**Servomotor with its mains drive built in, for parcel-sorting lines**

**Who needs it**
- Postal operators, who buy by open tender, to drive belt diverters along their lines.
- Control cabinets are full, so motor and drive must arrive as one unit. Site fitters exchange it with hand tools.

**Performance**
- 2.35 Nm at 3,000 rpm (740 W), 2.7 Nm at standstill, 8.1 Nm for 2 s when starting.
- Shaft load: belt pull 300 N at mid-length, pulley 2 kg, axial push 100 N either way.
- Position read to 0.05° or finer, and kept when the line's safety contactor opens the mains.
- 20,000 running hours without bearing work.

**Must fit**
- Flange to IEC 60072 FT75: pilot 60 j6, M5 threads on a 75 mm circle; also M5 clearance holes on a 90 mm circle.
- Shaft end 11 j6 x 23 mm, key 4 x 4 x 18, M4 thread in the end.
- Supply: three-phase 230 V, with a separate 24 V that stays on. Site cables end in size 3A lever-locked plugs, five poles and earth.
- Fieldbus in and out, signals and service port: M12 to IEC 61076-2-101.

**Room and mass**
- Units stand side by side at 100 mm pitch: 95 mm wide at most.
- 305 mm behind the mounting face; 55 mm below the shaft axis; 125 mm above it with the plug's lever open.
- 5 kg at most, for one fitter.

**Surroundings**
- Dusty halls, still air up to 40 °C, IP54.
- Bus address set without opening the electronics.

**Business**
- 2,000 a year for five years.
- Factory cost 400 euros or less, tooling included.
- The maker is a drives firm with machining, winding and electronics assembly. Its regular suppliers cover forgings, mouldings, pressings, castings, extrusions, sheet metal, springs, rubber, plating and painting.

**Design reasoning**

**Torque inside a 75 mm square**

The two hole circles almost fix the frame. Holes for M5 on a 90 mm circle sit 31.8 mm from each centre line, so a 75 mm square leaves about 3 mm of metal outside them. The motor has to live behind that square.

I first ask whether it needs a gearbox. A smaller motor at 9,000 rpm with a 3:1 planetary stage would give the torque, but it adds a purchase, backlash and another wearing part. Direct drive needs a shear stress at the air gap of 2.7 Nm / (2π x 0.019² x 0.075 m³) = 16 kPa at standstill, and 48 kPa at peak. That is reasonable for a motor without a fan, so I take a stator of 68 mm outside, 38 mm bore and 75 mm stack, with no gears.

The winding has twelve tooth coils against eight poles. The magnets sit in five rows, each turned 3° from the last. Together the rows span one 15° cogging period, so their cogging cancels. The banded rotor is 37 mm across, which leaves 0.5 mm all round. So the body's three seats, for flange, stator and shield, are bored in one chucking.

I estimate 0.96 Nm/A and 4.2 ohm a phase when hot. Standstill then takes 2.8 A and makes 3 x 2.8² x 4.2 = 99 W of heat. The peak takes 8.4 A, or 12 A crest, and a 20 A transistor module covers it.

The stack is shrunk into the aluminium body with 0.09 mm of interference. Aluminium outgrows steel by about 0.00075 mm per kelvin on 68 mm, so the grip lasts to some 120 K above room temperature.

**The belt pull**

The front bearing sits inside the flange, its middle 10.7 mm behind the mounting face, so the belt load goes almost straight into the machine. The rear bearing is 125 mm further back. With 320 N at mid-shaft the front one carries 320 x (1 + 22.15/125.35) = 377 N. A 6202, rated at about 7.7 kN, reaches some 36,000 hours at 3,000 rpm with the 100 N push added, before the spring at the rear bearing adds its own. It locates the shaft, held by a collar and circlip inside and a screwed plate outside. The rear 6201 floats against a wave spring, so heat can lengthen the shaft.

The shaft is C45. At the inner end of the keyway, bending and peak torque combine to about 70 MPa before notch effects, well below yield.

**Where the drive goes**

A flat drive on top of the motor would fit. Spread over 300 x 95 mm it would be about 36 mm thick, and with an open lever it would reach about 114 mm above the axis. But the motor's whole length would lie under its floor, giving off those 99 W. Behind the motor, only the rear shield joins the two. The length then adds up to 10 mm flange, 130 body, 6 shield, 1 gasket and 128 drive: 275 mm.

The drive is 82 mm wide. Two upright boards and one flat one fill it, with two 22 x 45 mm link capacitors reaching forward toward the encoder. The shaft stops 2.8 mm short of them.

The transistor module loses about 14 W. It presses through a 0.3 mm pad on a milled face, with the fins directly behind a 4 mm wall. The rectifier stands too far forward for that wall, so a bent aluminium plate takes its heat to both sides.

For position, a multi-turn absolute encoder would survive a power cut alone, but the cost aim argues against it. The 24 V stays on anyway, so I feed the logic from it and use an incremental optical encoder. 2,048 pulses counted on four edges give 0.044°.

**Castings, or a milled block**

A housing milled from solid starts as about 3.4 kg of aluminium and loses most of it. Over 10,000 units even a 50,000 euro die adds only 5 euros each, so the housing is die-cast in A380. The main core draws forward, one slide works from above and one from below. The shape must therefore taper: 0.55° outside, about 1° in the main room and 1.5° in the upper well. Only joint faces, heat pad, earth seats and screw and plug holes are machined.

The shield and connector deck are die-cast too, for their many ribs and bosses. The body is a sawn length of 6063 extrusion, and four short pockets behind the flange take the mounting screws' heads. The flange is turned from 6061 bar, because it is nearly all precise round faces. The bottom cover carries little and is moulded in flame-rated glass-filled PBT.

The housing's two upper screws enter from the front, beside the motor. Lower down, housing and motor are almost equally wide and leave no room for a screw head, so two long M4 screws come through from the rear.

**Getting leads in and hands out**

All outside connectors stand on the deck. Mains leads drop through it to the supply board, and the four M12 leads go to the control board beneath. Phase and thermistor leads pass the shield in separate grommets. Two slotted plugs in the overhanging brow line up with the address switches.

The order of assembly follows the closed shape:
1. The wound stator goes into the warm body.
2. The rotor goes in already screwed to the flange, followed by the shield and encoder.
3. The drive, with two boards fitted, slides on from behind.
4. The control board is laid in from above. The plugs on its two leads to the other boards are then out of reach from above, so the floor has a 24 x 36 mm window under them, closed by the bottom cover.
5. The deck stands on edge beside the opening while its plugs are pushed home, and then closes it.

For service, the deck lifts after three screws.

O-rings seal both ends of the motor body. Foam gaskets 1.5 mm thick seal the drive, and metal or plastic stops hold them at 1 mm.

**Against the brief**

- **Length, width:** met, 275 of 305 mm and 82 of 95 mm.
- **Below and above the axis:** met, 47.5 of 55 mm, and about 110 of 125 mm with the lever open.
- **Mass:** met, 4.2 of 5 kg.
- **Flange, shaft end, connectors:** met: pilot 60 j6, hole circles 75 and 90 mm, shaft 11 j6 x 23 mm, size 3A and M12.
- **Continuous torque:** to be tested, for winding temperature at 40 °C. The body's sides shed only about 30 W at 80 K above the air, so the buyer has to say what heat the mounting plate takes. Voltage is also tight: about 174 V from the motor at full speed, 18 V in the winding's resistance and a share for its inductance make about 200 V, against 230 V, or 207 V at 10% low mains. That share has to be worked out.
- **8.1 Nm for 2 s:** to be tested. It is available for starting but not at 3,000 rpm, where the winding's resistance alone would need 61 V on top of the motor's 174 V.
- **Shaft load:** static strength met, with about 70 MPa in the shaft and 377 N on the front bearing. Fatigue isn't shown: the notches at keyway and shoulder have to be worked out.
- **20,000 hours:** to be tested, for grease life and for the spring's force, which cuts into the 36,000 hours and must stay under about 60 N.
- **Position:** resolution met, 0.044° against 0.05°; keeping the count through a mains cut to be tested.
- **Address from outside:** met, through the slotted plugs.
- **Exchange with hand tools:** to be tested, as the mounting screws are reached from the side. The key's swing in the 25 mm between motors has to be drawn first.
- **IP54:** to be tested. The shaft has no seal of its own. A 2.5 mm gap leads to the front bearing, whose own lip must keep dust and water out. If it can't, the flange needs a shaft seal.
- **Cost:** not costed; it must be priced against 400 euros, tooling included. The castings, extruded body and incremental encoder serve it.

Three more weak spots stay open. The fins lie horizontal when the shaft does, which cools less well in still air than upright fins, so the heat wall's temperature is still to be calculated. The capacitors may see 2 A of ripple against a rating of 1.8 A at 105 °C, so the drive has to derate before its air gets that hot. And the braking resistor takes only 25 W continuously, which limits how often a heavy load can be stopped; I must ask the buyer for that rate.

design.py (build123d, millimetres) builds the pieces and their assembly, and ends with product, the parts list, where each made piece names the folder of its shop programs. Its other words: bodies: what moves as one, the first standing still; joins: how the copies of a body hold; joints: a tree, each at 0 in the pose drawn; holds_by: the pair that keeps a setting, or hand, or load; loose: taken away before the rest moves; flexible: thin and springy; cables: drawn only; order: each copy with the way it comes from, and how far; show: about six seconds of the product at work; stands: false if it is held, hung or bolted down; mounted: what a wall, door or bench holds; in_place: wound, tied or threaded where it sits; yearly: how many are made in a year; spec: the ratings, loads, sizes and flows of such a product; drives: what moves each axis; tools: tool points with their payload. Part 1 of 3:

FILE: design.py
"""Brushless servomotor with integrated mains drive: 75 mm frame, 2.7 Nm, 3,000 rpm, without brake."""

import functools
import math

from build123d import *


# Motor. Stations are measured rearward from the mounting face.
FRAME = 75
AXIS_Z = FRAME / 2
OVERALL_L = 275  # to the crown of the fins
LEAD_IN = 0.5
SPIGOT_L, SPIGOT_PLAY = 6, 0.04
CORD, GLAND_W, GLAND_DEPTH = 1.5, 2, 1.15  # O-rings on both spigots
CLEARANCE = {3: 3.4, 4: 4.5, 5: 5.5}
SEAL_RING = (4.5, 7, 1)  # DIN 7603 A, under each screw that passes through a sealed wall

# Front flange: pilot 60 j6 and M5 threads on 75 as IEC 60072 FT75, and plain holes on 90
FLANGE_T, FLANGE_CORNER_D, FLANGE_EDGE = 10, 100, 0.3
FLANGE_END = FLANGE_T + SPIGOT_L
PILOT_D, PILOT_H = 60, 2.5
RECESS_D, RECESS_DEPTH, SHAFT_HOLE_D = 35, 3, 20  # its floor lies behind the shaft's shoulder, on which a hub seats
MOUNT_PCD, TAPPED_PCD = 90, 75
FLANGE_SCREW_X, FLANGE_SCREW_Z = 22.5, 32.7
COUNTERBORE_D, COUNTERBORE_DEPTH = 8, 4.5
RELIEF_D, RELIEF_Y = 30, 2.5  # clears the inner ring and the circlip

# Sealed bearings 6202-2RS and 6201-2RS, of clearance C3 for their tight seats, as (bore, outside, width)
FRONT_BEARING, BEARING_PROUD = (15, 35, 11), 0.15  # it stands out of the flange, so that the retainer clamps it
REAR_BEARING, REAR_BEARING_Y = (12, 32, 10), 131
RING_WALL, RACE_W = 3.2, 4
RETAINER_D, RETAINER_BORE, RETAINER_T, RETAINER_PCD = 54, 30, 2, 45
RETAINER_THREAD_L = 7.5
RETAINER_Y = FLANGE_END + BEARING_PROUD
FRONT_BEARING_Y = RETAINER_Y - FRONT_BEARING[2]
WAVE_GAP, WAVE_PRELOAD, WAVE_T = 1.5, 0.3, 0.35

# Motor body: flat top and underside, flanks that meet in a round belly
BODY_END = 140
BODY_L = BODY_END - FLANGE_T
BODY_FLAT, FLANK_ANGLE, BODY_EDGE_R = 56, 17, 1
POCKET_D, POCKET_END = 10, 47  # room for the mounting screws' heads
FRONT_BORE, STATOR_D, REAR_BORE = 66, 68, 69
SHIELD_SCREW_X, SHIELD_SCREW_Z = 24, 30
BODY_THREAD_L = 13

# Stator: 12 teeth, 5 modules of 15 mm
MODULES, MODULE_L = 5, 15
STACK_Y, STACK_L = 36, MODULES * MODULE_L
LAMINATION_T, SHRINK_FIT = 0.5, 0.09  # still tight when the aluminium body is hot
LAMINATIONS = round(STACK_L / LAMINATION_T)
TEETH, STATOR_BORE, TOOTH_W, SLOT_MOUTH = 12, 38, 5, 2.2
SLOT_TOP, SLOT_FLOOR = 20.5, 30  # along the tooth, from the axis
SLOT_R, LINER_T, LINER_OUT = 0.4, 0.25, 3  # liners and wedges stand out of the stack at both ends
NEEDLE_LANE, COIL_HEAD = 2, 4.5  # the winding needle runs between the coils; copper takes 40% of the lined slot
WEDGE_W, WEDGE_T, SEPARATOR_T = 5.2, 0.5, 1.2
INSULATOR_T, INSULATOR_D, FENCE_H, FENCE_T = 1.5, 65.4, 8, 1.2
SADDLE_H, SADDLE_R = 4.5, 1.5  # the wire turns over a rounded saddle on each tooth
SENSED_COILS, THERMISTOR_R, THERMISTOR_H = (9, 10, 11), 23, 2.5  # one coil of each phase

# Rotor: 8 poles
POLES, MAGNET_T, MAGNET_ARC, BANDAGE_T = 8, 3.1, 38, 0.4
SKEW = 360 / math.lcm(TEETH, POLES) / MODULES  # from row to row: the five rows share one period of the cogging, and cancel it
CORE_D, CORE_SEAT_D, CORE_FIT = 30, 18, 0.03
BALANCE_D, BALANCE_T, ROTOR_EDGE = 35, 3, 0.3

# Shaft end 11 j6 x 23 with key DIN 6885 A 4 x 4 x 18 and an M4 x 10 thread
SHAFT_D, SHAFT_OUT = 11, 23
KEY_W, KEY_L, KEYWAY_DEPTH, END_THREAD_L = 4, 18, 2.5, 10
KEYWAY_W = KEY_W - 0.03  # P9, the tight seat
CIRCLIP_GROOVE_D, CIRCLIP_GROOVE_W = 14.3, 1.1  # DIN 471 for 15
COLLAR_D, REAR_NECK_D, BEARING_FIT = 20, 17, 0.01
ENCODER_SHAFT_D, SHAFT_END, FLAT_L, FLAT_DEPTH = 8, 167, 5, 0.5  # it ends short of the link capacitors
CAP_L, CAP_WALL, CAP_RIM_D, CAP_RIM_Y = 26, 0.8, 18.6, 0.3
CAP_PLAY, CAP_RIB_PCD, CAP_RIB_D, CAP_RIB_L = 0.1, 11.5, 0.9, 13  # three crush ribs grip the shaft

# Rear shield
SHIELD_T, SHIELD_EDGE_R = 6, 1
HUB_D, HUB_L, SHIELD_HOLE_D, SPIGOT_BORE = 40, 9.5, 22, 62
ENCODER_PCD, ENCODER_BOSS_H, ENCODER_D, ENCODER_L = 46, 3, 38, 13
GROMMET_Z, GROMMET_HOLE, GROMMET_BORE = 63, 8.5, 6.5
SENSOR_AT, SENSOR_HOLE, SENSOR_BORE = (18, 56), 5, 3  # the thermistors' lead keeps apart from the phases
TIE_X, TIE_Z, TIE_BOSS_D, TIE_BOSS_H, TIE_THREAD_L = 15, 10.5, 9, 12, 9.5  # two long screws from the rear
LIP_H, LIP_T, LIP_PLAY = 4, 2, 0.25  # pilots the drive housing
STOP_W = 1  # of the housing's wall sits on the lips' shoulders, which limit the gasket's squeeze
LIP_Z0, LIP_Z1, LIP_L, TOP_LIP_X = 16, 52, 10, 13
SHIELD_BOND = (-13, 60)  # earth bond of the motor
SPOT_D, SPOT_DEPTH = 9, 0.3  # each earth screw has a machined seat that is masked from the paint
GASKET_T, GASKET_GAP = 1.5, 1  # self-adhesive closed-cell foam, squeezed by a third

# Drive housing. Stations are measured rearward from its joint face.
DRIVE_Y = BODY_END + SHIELD_T + GASKET_GAP
DRIVE_L = OVERALL_L - DRIVE_Y
BARREL_X, BARREL_Z, BARREL_R = 41, 64, 170  # the sides are one arc, widest at this height
WALL, OUTER_DRAFT, CORE_DRAFT, SLIDE_DRAFT = 3, 0.55, 1.05, 1.5
SEAT_Z, MOUTH_Z, LEDGE_Z = 95, 71.5, 75
BROW_L, BROW_Z0, BROW_Z1 = 14, 75.5, 98.5
PLUG_X, PLUG_Z, PLUG_THREAD, PLUG_HEAD_D = 16, 86.5, 12, 17
PLUG_SEAL_D, PLUG_SEAL_T, PLUG_SEAL_GAP = 15, 1, 0.8
FRONT_SCREW_X, FRONT_SCREW_Z = 36.5, 64
BOW_R, BOW_Z, BOW_CROWN_R = 53, 56, 215  # the rear is bowed in plan and in side view
BOW_Y = DRIVE_L - BOW_R
FINS, FIN_PITCH, FIN_Z, FIN_DRAFT = 8, 8, 10, 1.2
GROOVE_Y, GROOVE_W = 76, 3.2
PAD_Y, REAR_WALL_Y = 99, 103  # heat pad inside and root of the fins outside
PAD_W, PAD_H, PAD_R, PAD_STOCK = 45.6, 42, 10, 0.4  # the pad is milled flat to 0.05
WELL_X, WELL_Y0, WELL_Y1 = 30.5, 8, 90
RIM_W, BOSS_D = 3.8, 7
EARTH_AT, EARTH_Z = (0, 110), 86
BOND_X, BOND_Y = 26.5, 95  # earth bonds of motor and deck, on the ledge
LEDGE_T, BROW_ROOF = 6, 8.5
FRONT_THREAD_L, PLUG_THREAD_L, DECK_THREAD_L, EARTH_THREAD_L = 8.5, 9, 10, 8
POST_THREAD_L, MODULE_THREAD_L, CONTROL_THREAD_L = 6, 7, 5.5
CONTROL_DRILL_L = 9  # through the roof, into the room below it

# Bottom cover: its nose runs on under the motor, and behind it the lowest fin comes down as a skirt
COVER_H, COVER_LEAN, COVER_SEAM = 10, 12, 0.4
COVER_NOSE, COVER_KNEE, COVER_END, COVER_NOSE_W = -45, -16, 96, 42
COVER_WALL, COVER_SEAT_Z, COVER_BOSS_Z, COVER_THREAD_L = 2, -7.4, -5.8, 5.5
WINDOW_W, WINDOW_L, WINDOW_Y, WINDOW_RIM = 24, 36, 69, 3.5  # in the housing's floor, under the two lowest plugs
COVER_SCREW_X = 20.5
COVER_SCREWS = [(i * COVER_SCREW_X, y) for i in (-1, 1) for y in (12, WINDOW_Y)]

# Connector deck
DECK_Z0, DECK_Z1, DECK_T = SEAT_Z + GASKET_GAP, 107, 3.5
DECK_FRONT, DECK_CORNER, DECK_CROWN = 4.5, 88, 95  # outline of the flat top
TONGUE_L, TONGUE_TIP_W, TONGUE_ROOT_W = 9.5, 23, 33
TONGUE_SCREW_Y, TONGUE_SEAT_Z = -3.5, 101.3
DECK_SCREW_X, DECK_SCREW_Y, DECK_SEAT_Z = 15, 114, 98.5
PORT_X, PORT_THREAD, PORT_THREAD_L = 24.5, 16, 6  # M12 receptacles to IEC 61076-2-101, M16 x 1.5 seats
PORT_ROWS, SCALLOP_W = ((15.5, DECK_Z1), (83, DECK_Z1 - 3)), 19.8  # as (station, seat)
PORT_FLANGE_D, PORT_SEAL_T, PORT_SEAL_GAP = 18.6, 0.6, 0.5
PORT_HEXAGON, PORT_NECK_Z = 13, 3.5  # under the cap; its socket wrench, 18 across, enters the scallops
PEG_D, PEG_L = 5.5, 3.5  # four pegs pilot the deck in the corners of the housing's rim
HOOD_Y, HOOD_SCREW_X, HOOD_HOLE_D = 67, 15, 18  # size 3A housing, screws 30 apart
HOOD_THREAD_L, UNDER_BOSS_Z = 6, 97.3  # blind, so that no water follows the screws
DECK_BOND, DECK_BOND_Z, DECK_BOND_THREAD_L = (11.5, 36), 95, 7.8
HOOD_W, HOOD_H, HOOD_BASE_T, HOOD_GAP = 24, 27, 2.5, 0.8
INSERT_W, INSERT_Z, INSERT_FRONT, PIVOT_Y = 21, 15.3, -30, -20
INSERT_SEAT, NOSE_H, INSERT_SCREW_Y = -12, HOOD_W - 0.8, -17.2
CONTACT_XS, CONTACT_ZS = (-6, 0, 6), (-4, 4)

# Labels
BADGE_L, BADGE_H, BADGE_R, BADGE_T, BADGE_Y, BADGE_Z = 54, 31, 8, 0.5, 42, 58
LABEL_D, LABEL_T, LABEL_Y = 26, 0.2, 29

# Boards and what is screwed to the housing
BOARD_T, BOARD_HOLE = 1.6, 3.2
POWER_Y, SPACER_L = 89, 18  # rear face of the power board
SUPPLY_Y = POWER_Y - BOARD_T - SPACER_L
POSTS = [(-27, 47), (27, 47), (-22, 19), (22, 19)]
POWER_EDGE = [(21.3, 6), (26, 19), (31, 44), (31, 56), (29.5, 69)]  # right half, as (x, z)
SUPPLY_EDGE = [(27.5, 13.5), (33.5, 38), (33.5, 53), (30.5, 57.5), (30.5, 69)]
CONTROL_Z, CONTROL_W, CONTROL_Y0, CONTROL_Y1 = 79, 65, 5, 46.5
CONTROL_HOLES = [(x, y) for x in (-28.5, 28.5) for y in (9.5, 42)]
MODULE_Z, MODULE_SCREW_X, MODULE_T, THERMAL_PAD_T = 41.5, 19.7, 5.4, 0.3  # SDIP-25L
MODULE_ROWS = (MODULE_Z - 11.8, MODULE_Z + 13.4)
MODULE_PINS = [*[((x - 20.75, MODULE_ROWS[0]), 1.1) for x in (0, 2.35, 5.95, 8.3, 10.65, 14.25, 16.6, 20.2, 22.55, 24.9, 28.5, 30.85, 34.45, 36.8, 39.15, 41.5)],
               *[((x - 20.75, MODULE_ROWS[1]), 1.5) for x in (0.25, 4.95, 9.65, 14.35, 20.85, 27.35, 32.05, 36.75, 41.45)]]  # with their holes
BRIDGE_Z, BRIDGE_PITCH, LIMITER_AT = 54.6, 7.5, (17.5, 64.5)
BRIDGE_W, BRIDGE_T, BRIDGE_BACK, BRIDGE_HOLE_H = 35, 5.5, 1.25, 18  # GUFP case: its back lies off the legs, its hole off the board
PLATE_T, PLATE_ARM_W, PLATE_ROOT_L, PLATE_LEG, PLATE_ANGLE, PLATE_BEND_X = 2, 12, 11, 11, 95.5, 31.4
GAP_PAD_L, GAP_PAD_T = 10, 2  # squeezed by a fifth
RESISTOR_Y, RESISTOR_SCREW_X, RESISTOR_H, RESISTOR_EAR_T = 96.3, 18, 7, 2
CAPACITOR_D, CAPACITOR_L, CAPACITOR_PITCH, CAPACITORS = 22, 45, 10, [(-19.5, 34), (19.5, 34)]
SWITCH_Y = 8.5
STACKER_AT, STACKER_PITCH, STACKER_POST, STACKER_H = (26.3, 60.8), 5.08, 1.14, 8  # takes the link from the supply board to the power board
STACKER_HOLES = [((STACKER_AT[0], STACKER_AT[1] + k * STACKER_PITCH), 1.8) for k in (1, 0, -1)]
PITCHES, HEADER_Z = {"Mains": 5.08, "Power": 7.62, "Signal": 1.25}, 60.8
# Each socket: its board, poles, place on the board, face (1 top, -1 underside) and where its mouth points (degrees, or "up").
# No two leads share both pitch and poles, and the headers' ends are closed, so that no plug fits another's socket.
SOCKETS = {
    "mains": ("supply", 3, (1.5, HEADER_Z), 1, 0), "logic out": ("supply", 3, (-6, 17), 1, "up"),
    "motor": ("power", 3, (-12, HEADER_Z), 1, 0), "resistor": ("power", 2, (11, HEADER_Z), 1, 0), "gates in": ("power", 14, (0, 10), 1, "up"),
    "ports": ("control", 15, (-12.5, 41.5), 1, "up"), "encoder": ("control", 8, (10, 27), -1, 180), "thermistor": ("control", 2, (23, 24), -1, 0),
    "gates out": ("control", 14, (-6, 43), -1, 180), "logic in": ("control", 3, (9.5, 43), -1, 180),
}
KINDS = {**dict.fromkeys(SOCKETS, "Signal"), "mains": "Mains", "motor": "Power", "resistor": "Power"}

tan = lambda degrees: math.tan(math.radians(degrees))
polar = lambda r, degrees: (r * math.cos(math.radians(degrees)), r * math.sin(math.radians(degrees)))
corners = lambda x, y: [(i * x, j * y) for j in (1, -1) for i in (-1, 1)]
diagonals = lambda pcd: [polar(pcd / 2, 45 + 90 * k) for k in range(4)]
RETAINER_HOLES = [polar(RETAINER_PCD / 2, 90 + 120 * k) for k in range(3)]
PORTS = [(x, y, z) for y, z in PORT_ROWS for x in (-PORT_X, PORT_X)]
BONDS = [(i * BOND_X, BOND_Y) for i in (-1, 1)]
DECK_SCREWS = [(0, TONGUE_SCREW_Y, TONGUE_SEAT_Z), *[(i * DECK_SCREW_X, DECK_SCREW_Y, DECK_SEAT_Z) for i in (-1, 1)]]
MODULE_SCREWS = [(i * MODULE_SCREW_X, MODULE_Z) for i in (-1, 1)]
RESISTOR_SCREWS = [(i * RESISTOR_SCREW_X, RESISTOR_Y) for i in (-1, 1)]
BASE = (Align.CENTER, Align.CENTER, Align.MIN)
HANG = (Align.CENTER, Align.CENTER, Align.MAX)


def across(y):
    """The plane square to the shaft at y; sketches on it read x and z."""
    return Plane.XZ.offset(-y)


def turned(points):
    """A body of revolution about Z from its half section, as (diameter, z)."""
    with BuildPart() as body:
        with BuildSketch(Plane.XZ):
            Polygon(*[(d / 2, z) for d, z in points], align=None)
        revolve(axis=Axis.Z)
    return body.part


def tube(bore, outside, length, edge=0.0):
    with BuildPart() as body:
        with BuildSketch():
            Circle(outside / 2)
            Circle(bore / 2, mode=Mode.SUBTRACT)
        extrude(amount=length)
        if edge:
            chamfer(body.edges().filter_by(GeomType.CIRCLE), edge)
    return body.part


def pin(at, way, d, length, draft=0.0):
    """A boss, core pin or hole from a point along a direction; it narrows by the draft."""
    plane = Plane(at, z_dir=way)
    return Solid.make_cone(d / 2, d / 2 - length * tan(draft), length, plane) if draft else Solid.make_cylinder(d / 2, length, plane)


def tapped(at, way, d, pitch, length):
    """A blind thread, with the tap drill three pitches deeper and its point."""
    core, deep = d - pitch, length + 3 * pitch
    return Plane(at, z_dir=way) * turned([(0, 0), (d, 0), (d, length), (core, length), (core, deep), (0, deep + core / 2 / tan(70))])


def rounded_outline(plane, points, radius):
    with BuildSketch(plane) as outline:
        Polygon(*points, align=None)
        fillet(outline.vertices(), radius)
    return outline.sketch


def lofted(*sections, ruled=True):
    with BuildPart() as body:
        loft(list(sections), ruled=ruled)
    return body.part


# Motor housing. These pieces stand along Z, which points to the rear; Y is up.


def spigot_section(bore, z):
    """Half section of a spigot from its root at z to its nose, with the O-ring's groove."""
    d, g0 = bore - SPIGOT_PLAY, z + (SPIGOT_L - GLAND_W) / 2
    floor = bore - 2 * GLAND_DEPTH
    return [(d, z), (d, g0), (floor, g0), (floor, g0 + GLAND_W), (d, g0 + GLAND_W), (d, z + SPIGOT_L - LEAD_IN), (d - 2 * LEAD_IN, z + SPIGOT_L)]


@functools.cache
def make_front_flange():
    seat, floor = FRONT_BEARING[1], RECESS_DEPTH - PILOT_H
    with BuildPart() as flange:
        add(turned([(SHAFT_HOLE_D, floor), (RECESS_D, floor), (RECESS_D, -PILOT_H), (PILOT_D - 2 * LEAD_IN, -PILOT_H), (PILOT_D, LEAD_IN - PILOT_H), (PILOT_D, 0),
                    (FLANGE_CORNER_D, 0), (FLANGE_CORNER_D, FLANGE_T), *spigot_section(FRONT_BORE, FLANGE_T),
                    (seat + 2 * LEAD_IN, FLANGE_END), (seat, FLANGE_END - LEAD_IN), (seat, FRONT_BEARING_Y), (RELIEF_D, FRONT_BEARING_Y), (RELIEF_D, RELIEF_Y), (SHAFT_HOLE_D, RELIEF_Y)]))
        Box(FRAME, FRAME, FRAME, mode=Mode.INTERSECT)
        chamfer(flange.faces().filter_by(Plane.XY).filter_by_position(Axis.Z, -0.1, 0.1)[0].outer_wire().edges(), FLANGE_EDGE)
        with Locations(*diagonals(MOUNT_PCD)):
            Hole(CLEARANCE[5] / 2)
        with Locations(*diagonals(TAPPED_PCD)):
            Hole(5 / 2)
        with Locations(Plane.XY.reverse()), Locations(*corners(FLANGE_SCREW_X, FLANGE_SCREW_Z)):
            CounterBoreHole(CLEARANCE[4] / 2, COUNTERBORE_D / 2, COUNTERBORE_DEPTH)
        add([tapped((x, y, FLANGE_END), (0, 0, -1), 3, 0.5, RETAINER_THREAD_L) for x, y in RETAINER_HOLES], mode=Mode.SUBTRACT)
    return flange.part


def body_section():
    apex = BODY_FLAT / 2 + AXIS_Z * tan(FLANK_ANGLE)
    belly_r = (apex - FRAME / 2) / (1 / math.cos(math.radians(FLANK_ANGLE)) - 1)
    with BuildSketch() as section:
        x, y = BODY_FLAT / 2, AXIS_Z
        Polygon((apex, 0), (x, y), (-x, y), (-apex, 0), (-x, -y), (x, -y), align=None)
        fillet(section.vertices().filter_by_position(Axis.Y, -1, 1), belly_r)
        fillet([v for v in section.vertices() if abs(v.Y) > y - 1], BODY_EDGE_R)
    return section.sketch


def body_bore():
    """Half section of the bore from front to rear: flange seat, stator shoulder and seat, shield seat."""
    shoulder, stack_end = STACK_Y - FLANGE_T, STACK_Y + STACK_L - FLANGE_T
    return [(FRONT_BORE + 2 * LEAD_IN, 0), (FRONT_BORE, 2 * LEAD_IN), (FRONT_BORE, shoulder), (STATOR_D, shoulder), (STATOR_D, stack_end + 1),
            (REAR_BORE, stack_end + 3), (REAR_BORE, BODY_L - 2 * LEAD_IN), (REAR_BORE + 2 * LEAD_IN, BODY_L)]


@functools.cache
def make_motor_body():
    with BuildPart() as body:
        extrude(body_section(), BODY_L)
        add(turned([(0, 0), *body_bore(), (0, BODY_L)]), mode=Mode.SUBTRACT)
        reach = POCKET_END - FLANGE_T - POCKET_D / 2
        with Locations(*diagonals(MOUNT_PCD)):
            Cylinder(POCKET_D / 2, reach, align=BASE, mode=Mode.SUBTRACT)
            with Locations((0, 0, reach)):
                Sphere(POCKET_D / 2, mode=Mode.SUBTRACT)
        add([tapped((x, y, 0), (0, 0, 1), 4, 0.7, BODY_THREAD_L) for x, y in corners(FLANGE_SCREW_X, FLANGE_SCREW_Z)], mode=Mode.SUBTRACT)
        add([tapped((x, y, BODY_L), (0, 0, -1), 4, 0.7, BODY_THREAD_L) for x, y in corners(SHIELD_SCREW_X, SHIELD_SCREW_Z)], mode=Mode.SUBTRACT)
    return body.part


# Drive. These pieces lie as in use, with the origin under the middle of their front joint face.


def side(z, inset=0.0):
    """Half the width of the barrel at a height."""
    return BARREL_X - BARREL_R + math.sqrt((BARREL_R - inset) ** 2 - (z - BARREL_Z) ** 2)


def bow(z):
    """Radius of the bowed rear in plan, at a height."""
    return BOW_R - BOW_CROWN_R + math.sqrt(BOW_CROWN_R**2 - (z - BOW_Z) ** 2)


def barrel(y, inset, z0, z1, low_r=0.0, high_r=0.0):
    """Section of the drive across the shaft, with radii at its lower and upper corners."""
    heights = (z0, (z0 + z1) / 2, z1)
    with BuildSketch(across(y)) as section:
        with BuildLine():
            right = ThreePointArc(*[(side(z, inset), z) for z in heights])
            left = ThreePointArc(*[(-side(z, inset), z) for z in heights[::-1]])
            Line(right @ 1, left @ 0)
            Line(left @ 1, right @ 0)
        make_face()
        for z, radius in ((z0, low_r), (z1, high_r)):
            if radius:
                fillet(section.vertices().filter_by_position(Axis.Y, z - 0.01, z + 0.01), radius)
    return section.sketch


def plan(z, inset, front, corner=None, crown=None, radius=2.0, level=None):
    """Outline of the drive seen from above: straight front, drafted sides and bowed rear."""
    half = lambda y: side(level or z) - inset - y * tan(OUTER_DRAFT)
    r = bow(level or z) - inset
    corner = corner or BOW_Y + math.sqrt(r**2 - half(REAR_WALL_Y) ** 2)
    with BuildSketch(Plane.XY.offset(z)) as outline:
        with BuildLine():
            Polyline((-half(corner), corner), (-half(front), front), (half(front), front), (half(corner), corner))
            ThreePointArc((half(corner), corner), (0, crown or BOW_Y + r), (-half(corner), corner))
        make_face()
        fillet(outline.vertices(), radius)
    return outline.sketch


def housing_room(start=0.0):
    """What the main core leaves free: it narrows to the heat pad, and spares the screw ribs and the board's posts."""
    fall = lambda y: y * tan(CORE_DRAFT)
    rows = [(start, WALL + fall(start)), (68, WALL + fall(68)), (85, 6.2), (PAD_Y - PAD_STOCK, 12.8)]
    rib_x, rib_z = FRONT_SCREW_X - BOSS_D / 2, FRONT_SCREW_Z - BOSS_D / 2
    with BuildPart() as room:
        loft([barrel(y, inset, WALL + fall(y), MOUTH_Z - fall(y), 3, 1) for y, inset in rows], ruled=True)
        for i in (-1, 1):
            add(lofted(*[rounded_outline(across(y), [(i * (rib_x - fall(y)), rib_z - fall(y)), (i * 50, rib_z - fall(y) - 8), (i * 50, 80), (i * (rib_x - fall(y)), 80)][::i], 3)
                         for y in (start - 1, PAD_Y)]), mode=Mode.SUBTRACT)
        add([pin((x, POWER_Y, z), (0, 1, 0), BOSS_D, 11, -3) for x, z in POSTS], mode=Mode.SUBTRACT)
    return room.part


def housing_well():
    """What the top slide leaves free: the room under the deck, and the well down to the boards."""
    top, lean = SEAT_Z + 2, tan(SLIDE_DRAFT)
    with BuildPart() as well:
        loft([plan(z, RIM_W + (SEAT_Z - z) * lean, RIM_W + (SEAT_Z - z) * lean, radius=3, level=SEAT_Z) for z in (LEDGE_Z, top)], ruled=True)
        fillet(well.edges().group_by(Axis.Z)[0], 1)
        with BuildSketch(Plane.XY.offset(LEDGE_Z)):
            with Locations((0, (WELL_Y0 + WELL_Y1) / 2)):
                RectangleRounded(2 * WELL_X, WELL_Y1 - WELL_Y0, 4)
        extrude(amount=-6, taper=2)
        add([pin((x, y, CONTROL_Z), (0, 0, -1), BOSS_D + 1, 11, -3) for x, y in CONTROL_HOLES], mode=Mode.SUBTRACT)
        with BuildSketch(Plane.XY.offset(LEDGE_Z - 1)):
            for i in (-1, 1):
                SlotCenterPoint((i * (DECK_SCREW_X + 1.5), DECK_SCREW_Y + 4), (i * DECK_SCREW_X, DECK_SCREW_Y), 8.9)
        extrude(amount=25, taper=1.3, mode=Mode.SUBTRACT)
        add(pin((*EARTH_AT, EARTH_Z), (0, 0, -1), 9, 12, -3), mode=Mode.SUBTRACT)
    return well.part


def brow_pockets():
    """Cored from beneath, to keep the brow's walls thin."""
    with BuildPart() as pockets:
        mouth = Plane.XY.offset(FRAME)
        extrude(rounded_outline(mouth, [(-7.5, -11), (7.5, -11), (7.5, -1), (-7.5, -1)], 1.5), BROW_Z1 - BROW_ROOF - FRAME, taper=2.5)
        for i in (-1, 1):
            extrude(rounded_outline(mouth, [(i * 23.2, -13.3), (i * 38, -1), (i * 23.2, -1)][::i], 1.5), SEAT_Z - FRAME, taper=2.2)
    return pockets.solids()


def fin_grooves():
    """The gaps between the fins; each starts as a shallow flute in the side."""
    far = DRIVE_L + 5
    wide = GROOVE_W / 2 + (far - GROOVE_Y) * tan(FIN_DRAFT)
    with BuildPart() as grooves:
        with BuildSketch(Plane.YZ) as side_view:
            with Locations(*[(0, FIN_Z + FIN_PITCH * (k - 0.5)) for k in range(FINS + 1)]):
                add(groove_outline(far, wide))
        extrude(side_view.sketch, 50, both=True)
        loft([barrel(y, inset, -5, 80) for y, inset in ((70, 1.3), (86, 3), (REAR_WALL_Y, 11.5))], ruled=True, mode=Mode.SUBTRACT)
        add([pin((x, REAR_WALL_Y - 3, z), (0, 1, 0), 8, 10, 2) for x, z in MODULE_SCREWS], mode=Mode.SUBTRACT)
        add([pin((i * TIE_X, REAR_WALL_Y, TIE_Z), (0, 1, 0), 9.6, 30, -1.2) for i in (-1, 1)])
    return grooves.part


def groove_outline(far, wide):
    with BuildSketch() as outline:
        with BuildLine():
            nose = GROOVE_Y + GROOVE_W / 2
            Polyline((nose, -GROOVE_W / 2), (far, -wide), (far, wide), (nose, GROOVE_W / 2))
            ThreePointArc((nose, GROOVE_W / 2), (GROOVE_Y - 0.5, 0), (nose, -GROOVE_W / 2))
        make_face()
    return outline.sketch


def beyond_bow():
    """All that lies behind the bowed rear, whose profile rounds the tip of each fin."""
    with BuildPart() as outside:
        with Locations((0, 85, -COVER_H - 2)):
            Box(120, 60, 120, align=(Align.CENTER, Align.MIN, Align.MIN))
        with BuildSketch(Plane.XZ.offset(-BOW_Y)):
            with BuildLine():
                foot, z = -COVER_H - 3, FIN_Z - FIN_PITCH
                last = (bow(z) - 1.7, z + 2.1)
                Line((0, foot), (bow(foot), foot))
                ThreePointArc(*[(bow(h), h) for h in (foot, -COVER_H / 2, z)])
                ThreePointArc((bow(z), z), (bow(z) - 0.5, z + 1.4), last)
                for k in range(FINS):
                    z = FIN_Z + k * FIN_PITCH
                    notch, tip = (bow(z - 4) - 4.5, z - 4), [(bow(z) - 1.7, z - 2.1), (bow(z), z), (bow(z) - 1.7, z + 2.1)]
                    Polyline(last, notch, tip[0])
                    ThreePointArc(*tip)
                    last = tip[2]
                z = FIN_Z + FINS * FIN_PITCH
                Polyline(last, (bow(z) - 4.5, z - 4), (bow(z) - 1.7, z - 2.1))
                ThreePointArc((bow(z) - 1.7, z - 2.1), (bow(z) - 0.5, z - 1.4), (bow(z), z))
                ThreePointArc(*[(bow(h), h) for h in (z, 90, 110)])
                Polyline((bow(110), 110), (0, 110), (0, foot))
            make_face()
        revolve(axis=Axis((0, BOW_Y, 0), (0, 0, 1)), mode=Mode.SUBTRACT)
    return outside.part


def housing_brow():
    """The brow overhangs the shield and the motor; its lower corners are scooped out."""
    rows = [(0, 0, 0, 4), (-BROW_L / 2, 0.7, 0.2, 4.5), (-BROW_L, 2.4, 0.4, 6)]
    with BuildPart() as brow:
        loft([barrel(y, inset, BROW_Z0 + rise, BROW_Z1, high_r=r) for y, inset, rise, r in rows])
        fillet(brow.faces().sort_by(Axis.Y)[0].edges().filter_by(lambda e: e.center().Z > BROW_Z0 + 2), 2.2)
        for i in (-1, 1):
            centre = (i * 38.5, -BROW_L - 2.5, 74)
            with BuildSketch(Plane(centre, x_dir=(0, -1, 0), z_dir=(-1, 0, 0))):
                Ellipse(10.5, 19)
                split(bisect_by=Plane.YZ)
            revolve(axis=Axis(centre, (0, 0, 1)), mode=Mode.SUBTRACT)
        add(brow_pockets(), mode=Mode.SUBTRACT)
    return brow.part


def cover_half(y, z):
    """Half the width of the bottom cover and the skirt, whose sides carry the housing's on."""
    return side(0) - max(y, 0) * tan(OUTER_DRAFT) / 2 + z * tan(COVER_LEAN)


def window_outline(z, grow=0.0):
    with BuildSketch(Plane.XY.offset(z)) as outline:
        with Locations((0, WINDOW_Y)):
            RectangleRounded(WINDOW_W + 2 * grow, WINDOW_L + 2 * grow, 2 + grow)
    return outline.sketch


def floor_window():
    with BuildPart() as window:
        extrude(window_outline(0), 6, dir=(0, 0, 1), taper=2)
    return window.part


def housing_skirt():
    """The lowest fin, which comes down to the cover's underside and is cored from beneath."""
    with BuildPart() as skirt:
        for z in (-COVER_H, 3.5):
            front = COVER_END + COVER_SEAM + (3.5 - z) * tan(2)
            with BuildSketch(Plane.XY.offset(z)):
                Polygon(*[(i * cover_half(y, z), y) for i, y in ((-1, front), (1, front), (1, DRIVE_L), (-1, DRIVE_L))], align=None)
        loft(ruled=True)
        extrude(plan(-COVER_H, WALL, COVER_END + 1 + WALL), COVER_H, dir=(0, 0, 1), taper=2, mode=Mode.SUBTRACT)
    return skirt.part


@functools.cache
def housing_casting(stock=0.0):
    """The drive housing as the die shapes it, with stock on both joint faces."""
    far, shrink = DRIVE_L + 2, (DRIVE_L + 2) * tan(OUTER_DRAFT)
    with BuildPart() as casting:
        loft([barrel(0, 0, 0, SEAT_Z + stock, 1), barrel(far, shrink, shrink, SEAT_Z + stock, 1)], ruled=True)
        if stock:
            add(lofted(barrel(0, 0.3, 0.3, BROW_Z0 + 1, 1), barrel(-stock, 0.4, 0.4, BROW_Z0 + 1, 1)))
        add(housing_skirt())
        add([pin((x, y, COVER_BOSS_Z), (0, 0, 1), BOSS_D - 0.5, 8, -2) for x, y in COVER_SCREWS])
        extrude(window_outline(0, WINDOW_RIM + 0.5), 2, dir=(0, 0, 1), taper=-5)
        add(floor_window(), mode=Mode.SUBTRACT)
        add(beyond_bow(), mode=Mode.SUBTRACT)
        add(fin_grooves(), mode=Mode.SUBTRACT)
        add(housing_room(-1), mode=Mode.SUBTRACT)
        add(housing_well(), mode=Mode.SUBTRACT)
        add(housing_brow())
    return casting.part


@functools.cache
def make_drive_housing():
    front, down, back = (0, 1, 0), (0, 0, -1), REAR_WALL_Y + 1
    with BuildPart() as housing:
        add(housing_casting())
        with BuildSketch(across(PAD_Y)):
            with Locations((0, MODULE_Z)):
                RectangleRounded(PAD_W, PAD_H, PAD_R)
        extrude(amount=1, mode=Mode.SUBTRACT)
        add([pin((*at, z - SPOT_DEPTH), (0, 0, 1), d, 1) for at, z, d in ((EARTH_AT, EARTH_Z, SPOT_D + 1), *[(at, LEDGE_Z, SPOT_D) for at in BONDS])], mode=Mode.SUBTRACT)
        add([tapped((x, y, COVER_BOSS_Z), (0, 0, 1), 3, 0.5, COVER_THREAD_L) for x, y in COVER_SCREWS], mode=Mode.SUBTRACT)
        add([pin((i * PLUG_X, -BROW_L, PLUG_Z), front, PLUG_THREAD - 1.5, BROW_L + 6) for i in (-1, 1)], mode=Mode.SUBTRACT)
        add([pin((i * PLUG_X, -BROW_L, PLUG_Z), front, PLUG_THREAD, PLUG_THREAD_L) for i in (-1, 1)], mode=Mode.SUBTRACT)
        add([tapped((i * FRONT_SCREW_X, 0, FRONT_SCREW_Z), front, 3, 0.5, FRONT_THREAD_L) for i in (-1, 1)], mode=Mode.SUBTRACT)
        add([tapped((x, POWER_Y, z), front, 3, 0.5, POST_THREAD_L) for x, z in POSTS], mode=Mode.SUBTRACT)
        add([tapped((x, PAD_Y, z), front, 3, 0.5, MODULE_THREAD_L) for x, z in MODULE_SCREWS], mode=Mode.SUBTRACT)
        add([pin((i * TIE_X, PAD_Y - 4, TIE_Z), front, CLEARANCE[4], back - PAD_Y + 4) for i in (-1, 1)], mode=Mode.SUBTRACT)
        add([tapped((x, y, CONTROL_Z), down, 3, 0.5, CONTROL_THREAD_L) for x, y in CONTROL_HOLES], mode=Mode.SUBTRACT)
        add([pin((x, y, CONTROL_Z), down, 2.5, CONTROL_DRILL_L) for x, y in CONTROL_HOLES], mode=Mode.SUBTRACT)
        add([tapped((i * DECK_SCREW_X, DECK_SCREW_Y, SEAT_Z), down, 4, 0.7, DECK_THREAD_L) for i in (-1, 1)], mode=Mode.SUBTRACT)
        add(tapped((*EARTH_AT, EARTH_Z - SPOT_DEPTH), down, 4, 0.7, EARTH_THREAD_L), mode=Mode.SUBTRACT)
        add([pin((x, y, LEDGE_Z), down, 3, LEDGE_T) for x, y in RESISTOR_SCREWS], mode=Mode.SUBTRACT)
        add([pin((x, y, LEDGE_Z), down, 4, LEDGE_T) for x, y in BONDS], mode=Mode.SUBTRACT)
        add(pin((0, TONGUE_SCREW_Y, BROW_Z1), down, 4, BROW_ROOF + 0.5), mode=Mode.SUBTRACT)
    return housing.part


def cover_outline(z, inset):
    half = lambda y: cover_half(y, z) - inset
    slope = -z * tan(COVER_LEAN) + inset
    right = [(COVER_NOSE_W / 2 - 0.8 * slope, COVER_NOSE + slope), (half(0), COVER_KNEE + 0.1 * slope), (half(COVER_END), COVER_END - inset + z * tan(2))]
    with BuildSketch(Plane.XY.offset(z)) as outline:
        Polygon(*right, *[(-x, y) for x, y in right[::-1]], align=None)
        fillet(outline.vertices().filter_by_position(Axis.Y, COVER_NOSE - 1, 0), 8 - inset)
    return outline.sketch


def cover_hollow():
    return lofted(*[cover_outline(z, COVER_WALL) for z in (COVER_WALL - COVER_H, 0)])


def round_cover_screws(z, width):
    """Outlines that run from the cover's screws out through its sides."""
    with BuildSketch(Plane.XY.offset(z)) as outlines:
        with Locations(*[(2 * x, y) for x, y in COVER_SCREWS]):
            SlotCenterToCenter(2 * COVER_SCREW_X, width)
    return outlines.sketch


def cover_counterbores():
    """They stop a wall's thickness short of the sides."""
    with BuildPart() as counterbores:
        extrude(round_cover_screws(COVER_SEAT_Z, 6.2), 3, dir=(0, 0, -1), taper=-3)
        extrude(cover_outline(-COVER_H, COVER_WALL), 4, both=True, mode=Mode.INTERSECT)
    return counterbores.solids()


@functools.cache
def make_bottom_cover():
    """A shallow pan; a rib on its floor carries the window's gasket."""
    up, floor = (0, 0, 1), COVER_WALL - COVER_H
    with BuildPart() as cover:
        outside = loft([cover_outline(z, 0) for z in (-COVER_H, -COVER_SEAM)], ruled=True)
        add(cover_hollow(), mode=Mode.SUBTRACT)
        extrude(window_outline(-GASKET_GAP, WINDOW_RIM - 1.1), -floor - GASKET_GAP + 0.5, dir=(0, 0, -1), taper=-1)
        extrude(window_outline(-GASKET_GAP, 1.1), -floor - GASKET_GAP, dir=(0, 0, -1), taper=1, mode=Mode.SUBTRACT)
        extrude(round_cover_screws(COVER_BOSS_Z, 8.8), 3, dir=(0, 0, -1), taper=-3)
        add(outside, mode=Mode.INTERSECT)
        add(cover_counterbores(), mode=Mode.SUBTRACT)
        add([pin((x, y, COVER_SEAT_Z), up, CLEARANCE[3], 2) for x, y in COVER_SCREWS], mode=Mode.SUBTRACT)
    return cover.part


def deck_tongue():
    with BuildPart() as tongue:
        tip, root = TONGUE_TIP_W / 2, TONGUE_ROOT_W / 2
        with BuildSketch(Plane.XY.offset(BROW_Z1)) as foot:
            Polygon((-tip, -TONGUE_L), (tip, -TONGUE_L), (root, 1), (root, 6), (-root, 6), (-root, 1), align=None)
            fillet(foot.vertices().group_by(Axis.Y)[0], 2.5)
        extrude(amount=DECK_Z1 - BROW_Z1, taper=4)
        with BuildSketch(Plane.YZ) as profile:
            with BuildLine():
                crest = TangentArc((DECK_FRONT, DECK_Z1), (-TONGUE_L - 0.5, BROW_Z1 + 2), tangent=(-1, 0))
                Polyline(crest @ 1, (-TONGUE_L - 0.5, BROW_Z1), (7, BROW_Z1), (7, DECK_Z1), crest @ 0)
            make_face()
        extrude(profile.sketch, TONGUE_ROOT_W, both=True, mode=Mode.INTERSECT)
    return tongue.part


def round_rear_ports(z, width):
    """Outlines that run from the rear receptacles out through the deck's sides."""
    with BuildSketch(Plane.XY.offset(z)) as outlines:
        with Locations(*[(2 * x, y) for x, y, _ in PORTS[2:]]):
            SlotCenterToCenter(2 * PORT_X, width)
    return outlines.sketch


def deck_pegs():
    """Where they stand: in the middle of each rounded corner of the housing's rim."""
    rim = plan(SEAT_Z, RIM_W, RIM_W, radius=3)
    return [tuple(edge.arc_center)[:2] for edge in rim.edges().filter_by(GeomType.CIRCLE) if edge.radius < 4]


def deck_room():
    """The hollow under the deck, less the bosses of the ports and screws."""
    ceiling, up = DECK_Z1 - DECK_T, (0, 0, 1)
    with BuildPart() as room:
        loft([plan(DECK_Z0, RIM_W - 0.3, RIM_W, radius=3), plan(ceiling, 3, DECK_FRONT + 2, DECK_CORNER - 1, DECK_CROWN - 0.5, radius=3)], ruled=True)
        add([pin((x, y, z - PORT_THREAD_L), up, PORT_THREAD + 5, 4, -5) for x, y, z in PORTS[:2]], mode=Mode.SUBTRACT)
        extrude(round_rear_ports(PORTS[2][2] - PORT_THREAD_L, SCALLOP_W + 3), PORT_THREAD_L, dir=up, taper=-5, mode=Mode.SUBTRACT)
        add([pin((i * HOOD_SCREW_X, HOOD_Y, UNDER_BOSS_Z), up, BOSS_D - 0.6, 7, -3) for i in (-1, 1)], mode=Mode.SUBTRACT)
        add([pin((x, y, DECK_Z0), up, PEG_D + 3, 8, -3) for x, y in deck_pegs()], mode=Mode.SUBTRACT)
        add([pin((x, y, z - PORT_THREAD_L), (0, 0, -1), PORT_THREAD + 0.2, z - PORT_THREAD_L - DECK_Z0, -1.5) for x, y, z in PORTS[:2]])  # room for the tap
    return room.part


@functools.cache
def deck_casting():
    up = (0, 0, 1)
    with BuildPart() as deck:
        loft([plan(DECK_Z0, 0, 0.4), plan(BROW_Z1, 0, 0.4), plan(DECK_Z1 - 0.6, 0, DECK_FRONT - 0.8, DECK_CORNER + 1.3, DECK_CROWN + 2.5),
              plan(DECK_Z1, 0.6, DECK_FRONT, DECK_CORNER, DECK_CROWN)], ruled=True)
        add(deck_tongue())
        add(deck_room(), mode=Mode.SUBTRACT)
        add([Pos(x, y, DECK_Z0 - PEG_L) * turned([(0, 0), (PEG_D - 1.4, 0), (PEG_D - 0.15, 1), (PEG_D, PEG_L), (0, PEG_L)]) for x, y in deck_pegs()])
        add(pin((*DECK_BOND, DECK_BOND_Z), up, SPOT_D - 0.6, DECK_Z1 - DECK_BOND_Z - 2, -2))
        extrude(round_rear_ports(PORTS[2][2], SCALLOP_W), 4, dir=up, taper=-6, mode=Mode.SUBTRACT)
        add([pin((i * DECK_SCREW_X, DECK_SCREW_Y, SEAT_Z), up, 9, 5, -4) for i in (-1, 1)])  # they limit the gasket's squeeze
        add([pin(seat, up, COUNTERBORE_D - 0.4, 9, -3) for seat in DECK_SCREWS], mode=Mode.SUBTRACT)
        add([pin(seat, (0, 0, -1), CLEARANCE[4] + 0.3, 3.6, 3) for seat in DECK_SCREWS], mode=Mode.SUBTRACT)
        add(pin((0, HOOD_Y, DECK_Z1), (0, 0, -1), HOOD_HOLE_D, DECK_T + 1, -5), mode=Mode.SUBTRACT)
    return deck.part


@functools.cache
def make_connector_deck():
    down = (0, 0, -1)
    with BuildPart() as deck:
        add(deck_casting())
        add([pin(seat, down, PORT_THREAD, PORT_THREAD_L) for seat in PORTS], mode=Mode.SUBTRACT)
        add([tapped((i * HOOD_SCREW_X, HOOD_Y, DECK_Z1), down, 3, 0.5, HOOD_THREAD_L) for i in (-1, 1)], mode=Mode.SUBTRACT)
        add(pin((*DECK_BOND, DECK_BOND_Z + SPOT_DEPTH), down, SPOT_D, 1), mode=Mode.SUBTRACT)
        add(tapped((*DECK_BOND, DECK_BOND_Z + SPOT_DEPTH), (0, 0, 1), 4, 0.7, DECK_BOND_THREAD_L), mode=Mode.SUBTRACT)
    return deck.part


def shoulder_outline(grow=0.0):
    """Where the housing's walls, floor and roof sit on the shield; it reads x and z."""
    with BuildSketch() as shoulders:
        add(Plane.XZ.to_local_coords(barrel(0, WALL - STOP_W - grow, LIP_Z0 - 1 - grow, LIP_Z1 + 1 + grow)))
        add(Plane.XZ.to_local_coords(barrel(0, WALL + LIP_T + 1, 0, FRAME)), mode=Mode.SUBTRACT)
        with Locations((0, WALL + 2 - STOP_W), *[(i * TOP_LIP_X, MOUTH_Z - 2 + STOP_W) for i in (-1, 1)]):
            RectangleRounded(LIP_L + 2 + 2 * grow, 4 + 2 * grow, 0.8)
    return shoulders.sketch


def shield_lips():
    """Five ribs that follow the housing's walls, floor and roof, and so pilot and clock it."""
    outer, lean = WALL + LIP_PLAY, LIP_H * tan(2)
    with BuildPart() as lips:
        loft([barrel(SHIELD_T + y, outer + d, LIP_Z0 + d, LIP_Z1 - d) for y, d in ((0, 0), (LIP_H, lean))], ruled=True)
        loft([barrel(SHIELD_T + y, outer + LIP_T + 0.3 - d, 0, FRAME) for y, d in ((0, 0), (LIP_H, lean))], ruled=True, mode=Mode.SUBTRACT)
        for x, z in ((0, outer + LIP_T / 2), *[(i * TOP_LIP_X, MOUTH_Z - LIP_PLAY - LIP_T / 2) for i in (-1, 1)]):
            with BuildSketch(Plane((x, SHIELD_T, z), x_dir=(1, 0, 0), z_dir=(0, 1, 0))):
                RectangleRounded(LIP_L, LIP_T, 0.8)
            extrude(amount=LIP_H, taper=2)
        extrude(across(SHIELD_T) * shoulder_outline(), GASKET_GAP, dir=(0, 1, 0))
    return lips.part


def shield_plate(stock=0.0):
    """The shield's plate with all that stands on its rear face."""
    back, lean = (0, 1, 0), SHIELD_T * tan(1.8)
    with BuildPart() as plate:
        loft([barrel(-stock, lean, lean, FRAME - lean, SHIELD_EDGE_R, SHIELD_EDGE_R), barrel(SHIELD_T, 0, 0, FRAME, SHIELD_EDGE_R, SHIELD_EDGE_R)], ruled=True)
        add(shield_lips())
        add([pin((i * TIE_X, SHIELD_T, TIE_Z), back, TIE_BOSS_D, TIE_BOSS_H, 2) for i in (-1, 1)])
        add([pin((i * ENCODER_PCD / 2, SHIELD_T, AXIS_Z), back, BOSS_D + 0.5, ENCODER_BOSS_H, 5) for i in (-1, 1)])
    return plate.part


@functools.cache
def make_rear_shield():
    forward, seat = (0, -1, 0), REAR_BEARING[1]
    floor = BODY_END - REAR_BEARING_Y - REAR_BEARING[2] - WAVE_GAP
    on_axis = Plane((0, 0, AXIS_Z), z_dir=forward)
    with BuildPart() as shield:
        add(shield_plate())
        add(on_axis * turned([*spigot_section(REAR_BORE, 0), (SPIGOT_BORE + 0.6, SPIGOT_L), (SPIGOT_BORE, 0)]))
        add(pin((0, 0, AXIS_Z), forward, HUB_D, HUB_L, 2))
        add(on_axis * turned([(0, HUB_L), (seat + 2 * LEAD_IN, HUB_L), (seat, HUB_L - LEAD_IN), (seat, floor), (SHIELD_HOLE_D, floor), (SHIELD_HOLE_D, -SHIELD_T), (0, -SHIELD_T)]), mode=Mode.SUBTRACT)
        add([pin((x, SHIELD_T, AXIS_Z + z), forward, CLEARANCE[4], SHIELD_T) for x, z in corners(SHIELD_SCREW_X, SHIELD_SCREW_Z)], mode=Mode.SUBTRACT)
        add([pin((i * FRONT_SCREW_X, SHIELD_T, FRONT_SCREW_Z), forward, CLEARANCE[3], SHIELD_T) for i in (-1, 1)], mode=Mode.SUBTRACT)
        add([pin((i * ENCODER_PCD / 2, SHIELD_T + ENCODER_BOSS_H, AXIS_Z), forward, 3, SHIELD_T + ENCODER_BOSS_H) for i in (-1, 1)], mode=Mode.SUBTRACT)
        add([tapped((i * TIE_X, SHIELD_T + TIE_BOSS_H, TIE_Z), forward, 4, 0.7, TIE_THREAD_L) for i in (-1, 1)], mode=Mode.SUBTRACT)
        add(pin((0, SHIELD_T, GROMMET_Z), forward, GROMMET_HOLE, SHIELD_T), mode=Mode.SUBTRACT)
        add(pin((SENSOR_AT[0], SHIELD_T, SENSOR_AT[1]), forward, SENSOR_HOLE, SHIELD_T), mode=Mode.SUBTRACT)
        add([pin((SHIELD_BOND[0], SHIELD_T, SHIELD_BOND[1]), forward, d, depth) for d, depth in ((4, SHIELD_T), (SPOT_D, SPOT_DEPTH))], mode=Mode.SUBTRACT)
    return shield.part


def cap_body(grow, start, end):
    """The shaft cap's outside or hollow: a slim cone with a ridge over the key."""
    key_top = SHAFT_D / 2 + KEY_W - KEYWAY_DEPTH
    radius = lambda z: (SHAFT_D + CAP_PLAY) / 2 + grow + (SHAFT_OUT - z) * tan(1)
    with BuildPart() as body:
        with Locations((0, 0, start)):
            Cone(radius(start), radius(end), end - start, align=BASE)
        fillet(body.edges().group_by(Axis.Z)[-1], 0.5 + grow)
        for z in (start, (SHAFT_OUT + KEY_L) / 2 + 0.5 + grow):
            room = grow + 0.2 + (SHAFT_OUT - z) * tan(1)
            with BuildSketch(Plane.XY.offset(z)):
                RectangleRounded(KEY_W + 2 * room, key_top + room, room + 0.2, align=(Align.CENTER, Align.MIN))
        loft(ruled=True)
    return body.part


@functools.cache
def make_shaft_cap():
    """Along Z from the shaft's shoulder outward."""
    with BuildPart() as cap:
        add(turned([(0, CAP_RIM_Y), (CAP_RIM_D, CAP_RIM_Y), (CAP_RIM_D - 0.1, 1.3), (15.4, 1.3), (15.2, 3), (0, 3)]))
        add(cap_body(CAP_WALL, 1, CAP_L))
        add(cap_body(0, 0, CAP_L - CAP_WALL), mode=Mode.SUBTRACT)
        add([pin((*polar(CAP_RIB_PCD / 2, 30 + 120 * k), CAP_L - CAP_WALL), (0, 0, -1), CAP_RIB_D, CAP_RIB_L, 0.6) for k in range(3)])
    return cap.part


@functools.cache
def make_badge():
    """A blank plate, rolled to the housing's side; its length lies along Y."""
    with BuildPart() as badge:
        with BuildSketch(Plane.XZ):
            with Locations((0, -BARREL_R)):
                Circle(BARREL_R + BADGE_T)
                Circle(BARREL_R, mode=Mode.SUBTRACT)
        extrude(amount=BADGE_L, both=True)
        with BuildSketch():
            RectangleRounded(BADGE_H, BADGE_L, BADGE_R)
        extrude(amount=5, both=True, mode=Mode.INTERSECT)
    return badge.part


@functools.cache
def make_warning_label():
    with BuildPart() as label:
        Cylinder(LABEL_D / 2, LABEL_T, align=BASE)
    return label.part

# Bought fittings on the outside


def hood_base():
    with BuildSketch() as base:
        with BuildLine():
            x, y = HOOD_W / 2 + 1.2, HOOD_W / 2 + 2
            Polyline((-x, -y), (x, -y), (HOOD_SCREW_X + 6, 0), (x, y), (-x, y), (-HOOD_SCREW_X - 6, 0), close=True)
        make_face()
        fillet(base.vertices(), 4)
        with Locations((-HOOD_SCREW_X, 0), (HOOD_SCREW_X, 0)):
            Circle(CLEARANCE[3] / 2, mode=Mode.SUBTRACT)
    return base.sketch


@functools.cache
def make_power_hood():
    with BuildPart() as hood:
        Box(HOOD_W, HOOD_W, HOOD_H, align=BASE)
        fillet(hood.edges().filter_by(lambda e: e.center().Z > 1), 2.5)
        with BuildSketch(across(-5)):
            with Locations((0, INSERT_Z)):
                RectangleRounded(HOOD_W - 0.4, NOSE_H, 3)
        extrude(amount=-PIVOT_Y - 1)
        add([pin((0, PIVOT_Y, INSERT_Z), (i, 0, 0), 4.5, HOOD_W / 2 + 3.5) for i in (-1, 1)])
        extrude(hood_base(), HOOD_BASE_T)
        with BuildSketch(across(INSERT_SEAT)):
            with Locations((0, INSERT_Z)):
                RectangleRounded(INSERT_W, INSERT_W, 2)
        extrude(amount=20, mode=Mode.SUBTRACT)
        with Locations((0, -13, INSERT_Z)):
            Box(INSERT_W - 2, 23, INSERT_W - 2, align=(Align.CENTER, Align.MIN, Align.CENTER), mode=Mode.SUBTRACT)
        Box(INSERT_W - 2, 20, INSERT_Z, align=BASE, mode=Mode.SUBTRACT)
        add(pin((0, INSERT_SCREW_Y, HOOD_BASE_T), (0, 0, 1), CLEARANCE[3], 4), mode=Mode.SUBTRACT)
    return hood.part


@functools.cache
def make_hood_gasket():
    with BuildPart() as gasket:
        extrude(hood_base(), 1)
        Cylinder(HOOD_HOLE_D / 2 + 0.5, 3, mode=Mode.SUBTRACT)
    return gasket.part


@functools.cache
def make_power_insert():
    """Along Z from its seat in the hood to its mouth."""
    length = INSERT_SEAT - INSERT_FRONT
    with BuildPart() as insert:
        with BuildSketch():
            RectangleRounded(INSERT_W, INSERT_W, 2)
        extrude(amount=length)
        with BuildSketch(Plane.XY.offset(length)):
            RectangleRounded(INSERT_W - 2.4, INSERT_W - 2.4, 1.2)
            with Locations((0, 1.2 - INSERT_W / 2)):
                Rectangle(7, 3, mode=Mode.SUBTRACT)  # polarising key
        extrude(amount=-10, mode=Mode.SUBTRACT)
        with Locations((0, 0, length - 10)):
            Box(INSERT_W - 2, 0.8, 1.5, align=BASE)
            with Locations((-3, 0), (3, 0)):
                Box(0.8, INSERT_W - 2, 1.5, align=BASE)
        with Locations(*[(x, z) for x in CONTACT_XS for z in CONTACT_ZS]):
            Hole(1.5)
        add(pin((0, -INSERT_W / 2, INSERT_SEAT - INSERT_SCREW_Y), (0, 1, 0), 3, 4.6), mode=Mode.SUBTRACT)
    return insert.part


@functools.cache
def make_power_contact():
    with BuildPart() as contact:
        add(turned([(0, 0), (3, 0), (3, 8), (2.2, 8), (2.2, 15.5), (1.2, 16.2), (0, 16.2)]))
    return contact.part


@functools.cache
def make_locking_lever():
    """About its pivot, which lies along X."""
    inner, t, hook = HOOD_W / 2 + 1, 1.2, (-17, -10.5)
    with BuildPart() as lever:
        with BuildSketch(Plane.YZ.offset(inner)) as cheek:
            with BuildLine():
                ThreePointArc((6.3, 0), (2.5, 8), (-7, 12.4))
                Polyline((-7, 12.4), (-11.5, 12.4), (-17, 11.8))
                ThreePointArc((-17, 11.8), (-25, 1), (-21.5, -13))
                Line((-21.5, -13), (-19.5, -7))
                ThreePointArc((-19.5, -7), (-19.5, 2.5), (-12, 8.6))
                ThreePointArc((-12, 8.6), (-5.5, 7.8), (-1, 4))
                Line((-1, 4), (6.3, 0))
            make_face()
            Circle(6.5)
            with Locations(hook):
                Circle(5.5)
            Circle(2.35, mode=Mode.SUBTRACT)
        extrude(amount=t)
        add(pin((inner, *hook), (-1, 0, 0), 7.5, 1.2))
        add(pin((inner, *hook), (1, 0, 0), 3.5, t + 0.7))
        mirror(about=Plane.YZ)
        with BuildSketch(Plane.YZ) as bridge:
            Polygon((-11.5, 11.4), (-11.5, 12.4), (-17, 11.8), (-21.5, 8.2), (-20.9, 7.4), (-16.7, 10.8), align=None)
        extrude(bridge.sketch, inner + 0.5, both=True)
    return lever.part


@functools.cache
def make_m12_receptacle():
    with BuildPart() as receptacle:
        add(turned([(0, -PORT_THREAD_L), (PORT_THREAD, -PORT_THREAD_L), (PORT_THREAD, PORT_SEAL_GAP), (PORT_FLANGE_D, PORT_SEAL_GAP), (PORT_FLANGE_D, 1.1), (17.4, 1.3), (0, 1.3)]))
        with BuildSketch():
            RegularPolygon(PORT_HEXAGON / 2, 6, major_radius=False)
        extrude(amount=PORT_NECK_Z)
        add(Pos(0, 0, PORT_NECK_Z) * tube(10, 12, 9))
        with Locations((0, 0, PORT_NECK_Z)), Locations((0, 0), *diagonals(5)):
            Cylinder(0.5, 6, align=BASE)
    return receptacle.part


@functools.cache
def make_m12_cap():
    with BuildPart() as cap:
        Cylinder(8.1, 11.6, align=BASE)
        fillet(cap.edges().group_by(Axis.Z)[-1], 1.2)
        with PolarLocations(7.8, 18):
            Cylinder(0.8, 10.2, align=BASE)
        Cylinder(6, 9, align=BASE, mode=Mode.SUBTRACT)
    return cap.part


@functools.cache
def make_slotted_plug():
    with BuildPart() as plug:
        Cylinder(PLUG_HEAD_D / 2, 3, align=BASE)
        fillet(plug.edges().group_by(Axis.Z)[-1], 1.2)
        Cylinder(PLUG_THREAD / 2, 6.5, align=HANG)
        add(tube(PLUG_THREAD, PLUG_SEAL_D + 0.8, PLUG_SEAL_GAP), mode=Mode.SUBTRACT)  # its rim limits the gasket's squeeze
        with Locations((0, 0, 3)):
            Box(11, 2, 1.8, align=HANG, mode=Mode.SUBTRACT)
    return plug.part


@functools.cache
def make_cap_screw(d, length):
    head, key = {3: (5.5, 2.5), 4: (7, 3)}[d]
    with BuildPart() as screw:
        add(turned([(0, -length), (d * 0.77, -length), (d, d * 0.12 - length), (d, 0), (head, 0), (head, d * 0.9), (head * 0.9, d), (0, d)]))
        with BuildSketch(Plane.XY.offset(d)):
            RegularPolygon(key / 2, 6, major_radius=False)
        extrude(amount=-d * 0.55, mode=Mode.SUBTRACT)
    return screw.part


@functools.cache
def make_pan_screw(length):
    with BuildPart() as screw:
        add(turned([(0, -length), (2.3, -length), (3, 0.36 - length), (3, 0), (5.6, 0), (5.6, 1.1), (4.8, 1.9), (3.2, 2.4), (0, 2.4)]))
        with Locations((0, 0, 2.4)):
            Box(3, 0.7, 1.4, align=HANG, mode=Mode.SUBTRACT)
            Box(0.7, 3, 1.4, align=HANG, mode=Mode.SUBTRACT)
    return screw.part


@functools.cache
def make_lock_nut():
    with BuildPart() as nut:
        with BuildSketch():
            RegularPolygon(5.5 / 2, 6, major_radius=False)
        extrude(amount=2.4)
        add(turned([(0, 2.4), (5.2, 2.4), (4.4, 4), (0, 4)]))
        Hole(1.5)
    return nut.part


@functools.cache
def make_washer(bore, outside, thickness):
    return tube(bore, outside, thickness)


# Stator and rotor, along Z like the motor housing.


def slot_points(inset=0.0, mouth=True):
    """Corners of the slot that lies along +X, between two parallel-sided teeth."""
    c, s = polar(1, 180 / TEETH)
    top, floor, flank = SLOT_TOP + inset, SLOT_FLOOR - inset, TOOTH_W / 2 + inset
    half = [(u * c + flank * s, u * s - flank * c) for u in (top, floor)]
    if mouth:
        half = [(STATOR_BORE / 2 - 1.5, SLOT_MOUTH / 2), ((top - SLOT_MOUTH / 2 * s) / c, SLOT_MOUTH / 2), *half]
    return [*[(x, -y) for x, y in half], (floor / c, 0), *half[::-1], *([] if mouth else [(top / c, 0)])]


def slotted_ring(outside):
    with BuildSketch() as ring:
        Circle(outside / 2)
        Circle(STATOR_BORE / 2, mode=Mode.SUBTRACT)
        with PolarLocations(0, TEETH, 180 / TEETH):
            add(rounded_outline(Plane.XY, slot_points(), SLOT_R), mode=Mode.SUBTRACT)
    return ring.sketch


@functools.cache
def make_lamination():
    with BuildPart() as lamination:
        extrude(slotted_ring(STATOR_D + SHRINK_FIT), LAMINATION_T)
    return lamination.part


@functools.cache
def make_slot_liner():
    with BuildPart() as liner:
        with BuildSketch():
            add(rounded_outline(Plane.XY, slot_points(mouth=False), SLOT_R))
            add(rounded_outline(Plane.XY, slot_points(LINER_T, mouth=False), SLOT_R - LINER_T), mode=Mode.SUBTRACT)
            with Locations((SLOT_TOP, 0)):
                Rectangle(4, SLOT_MOUTH, mode=Mode.SUBTRACT)
        extrude(amount=STACK_L + 2 * LINER_OUT)
    return liner.part
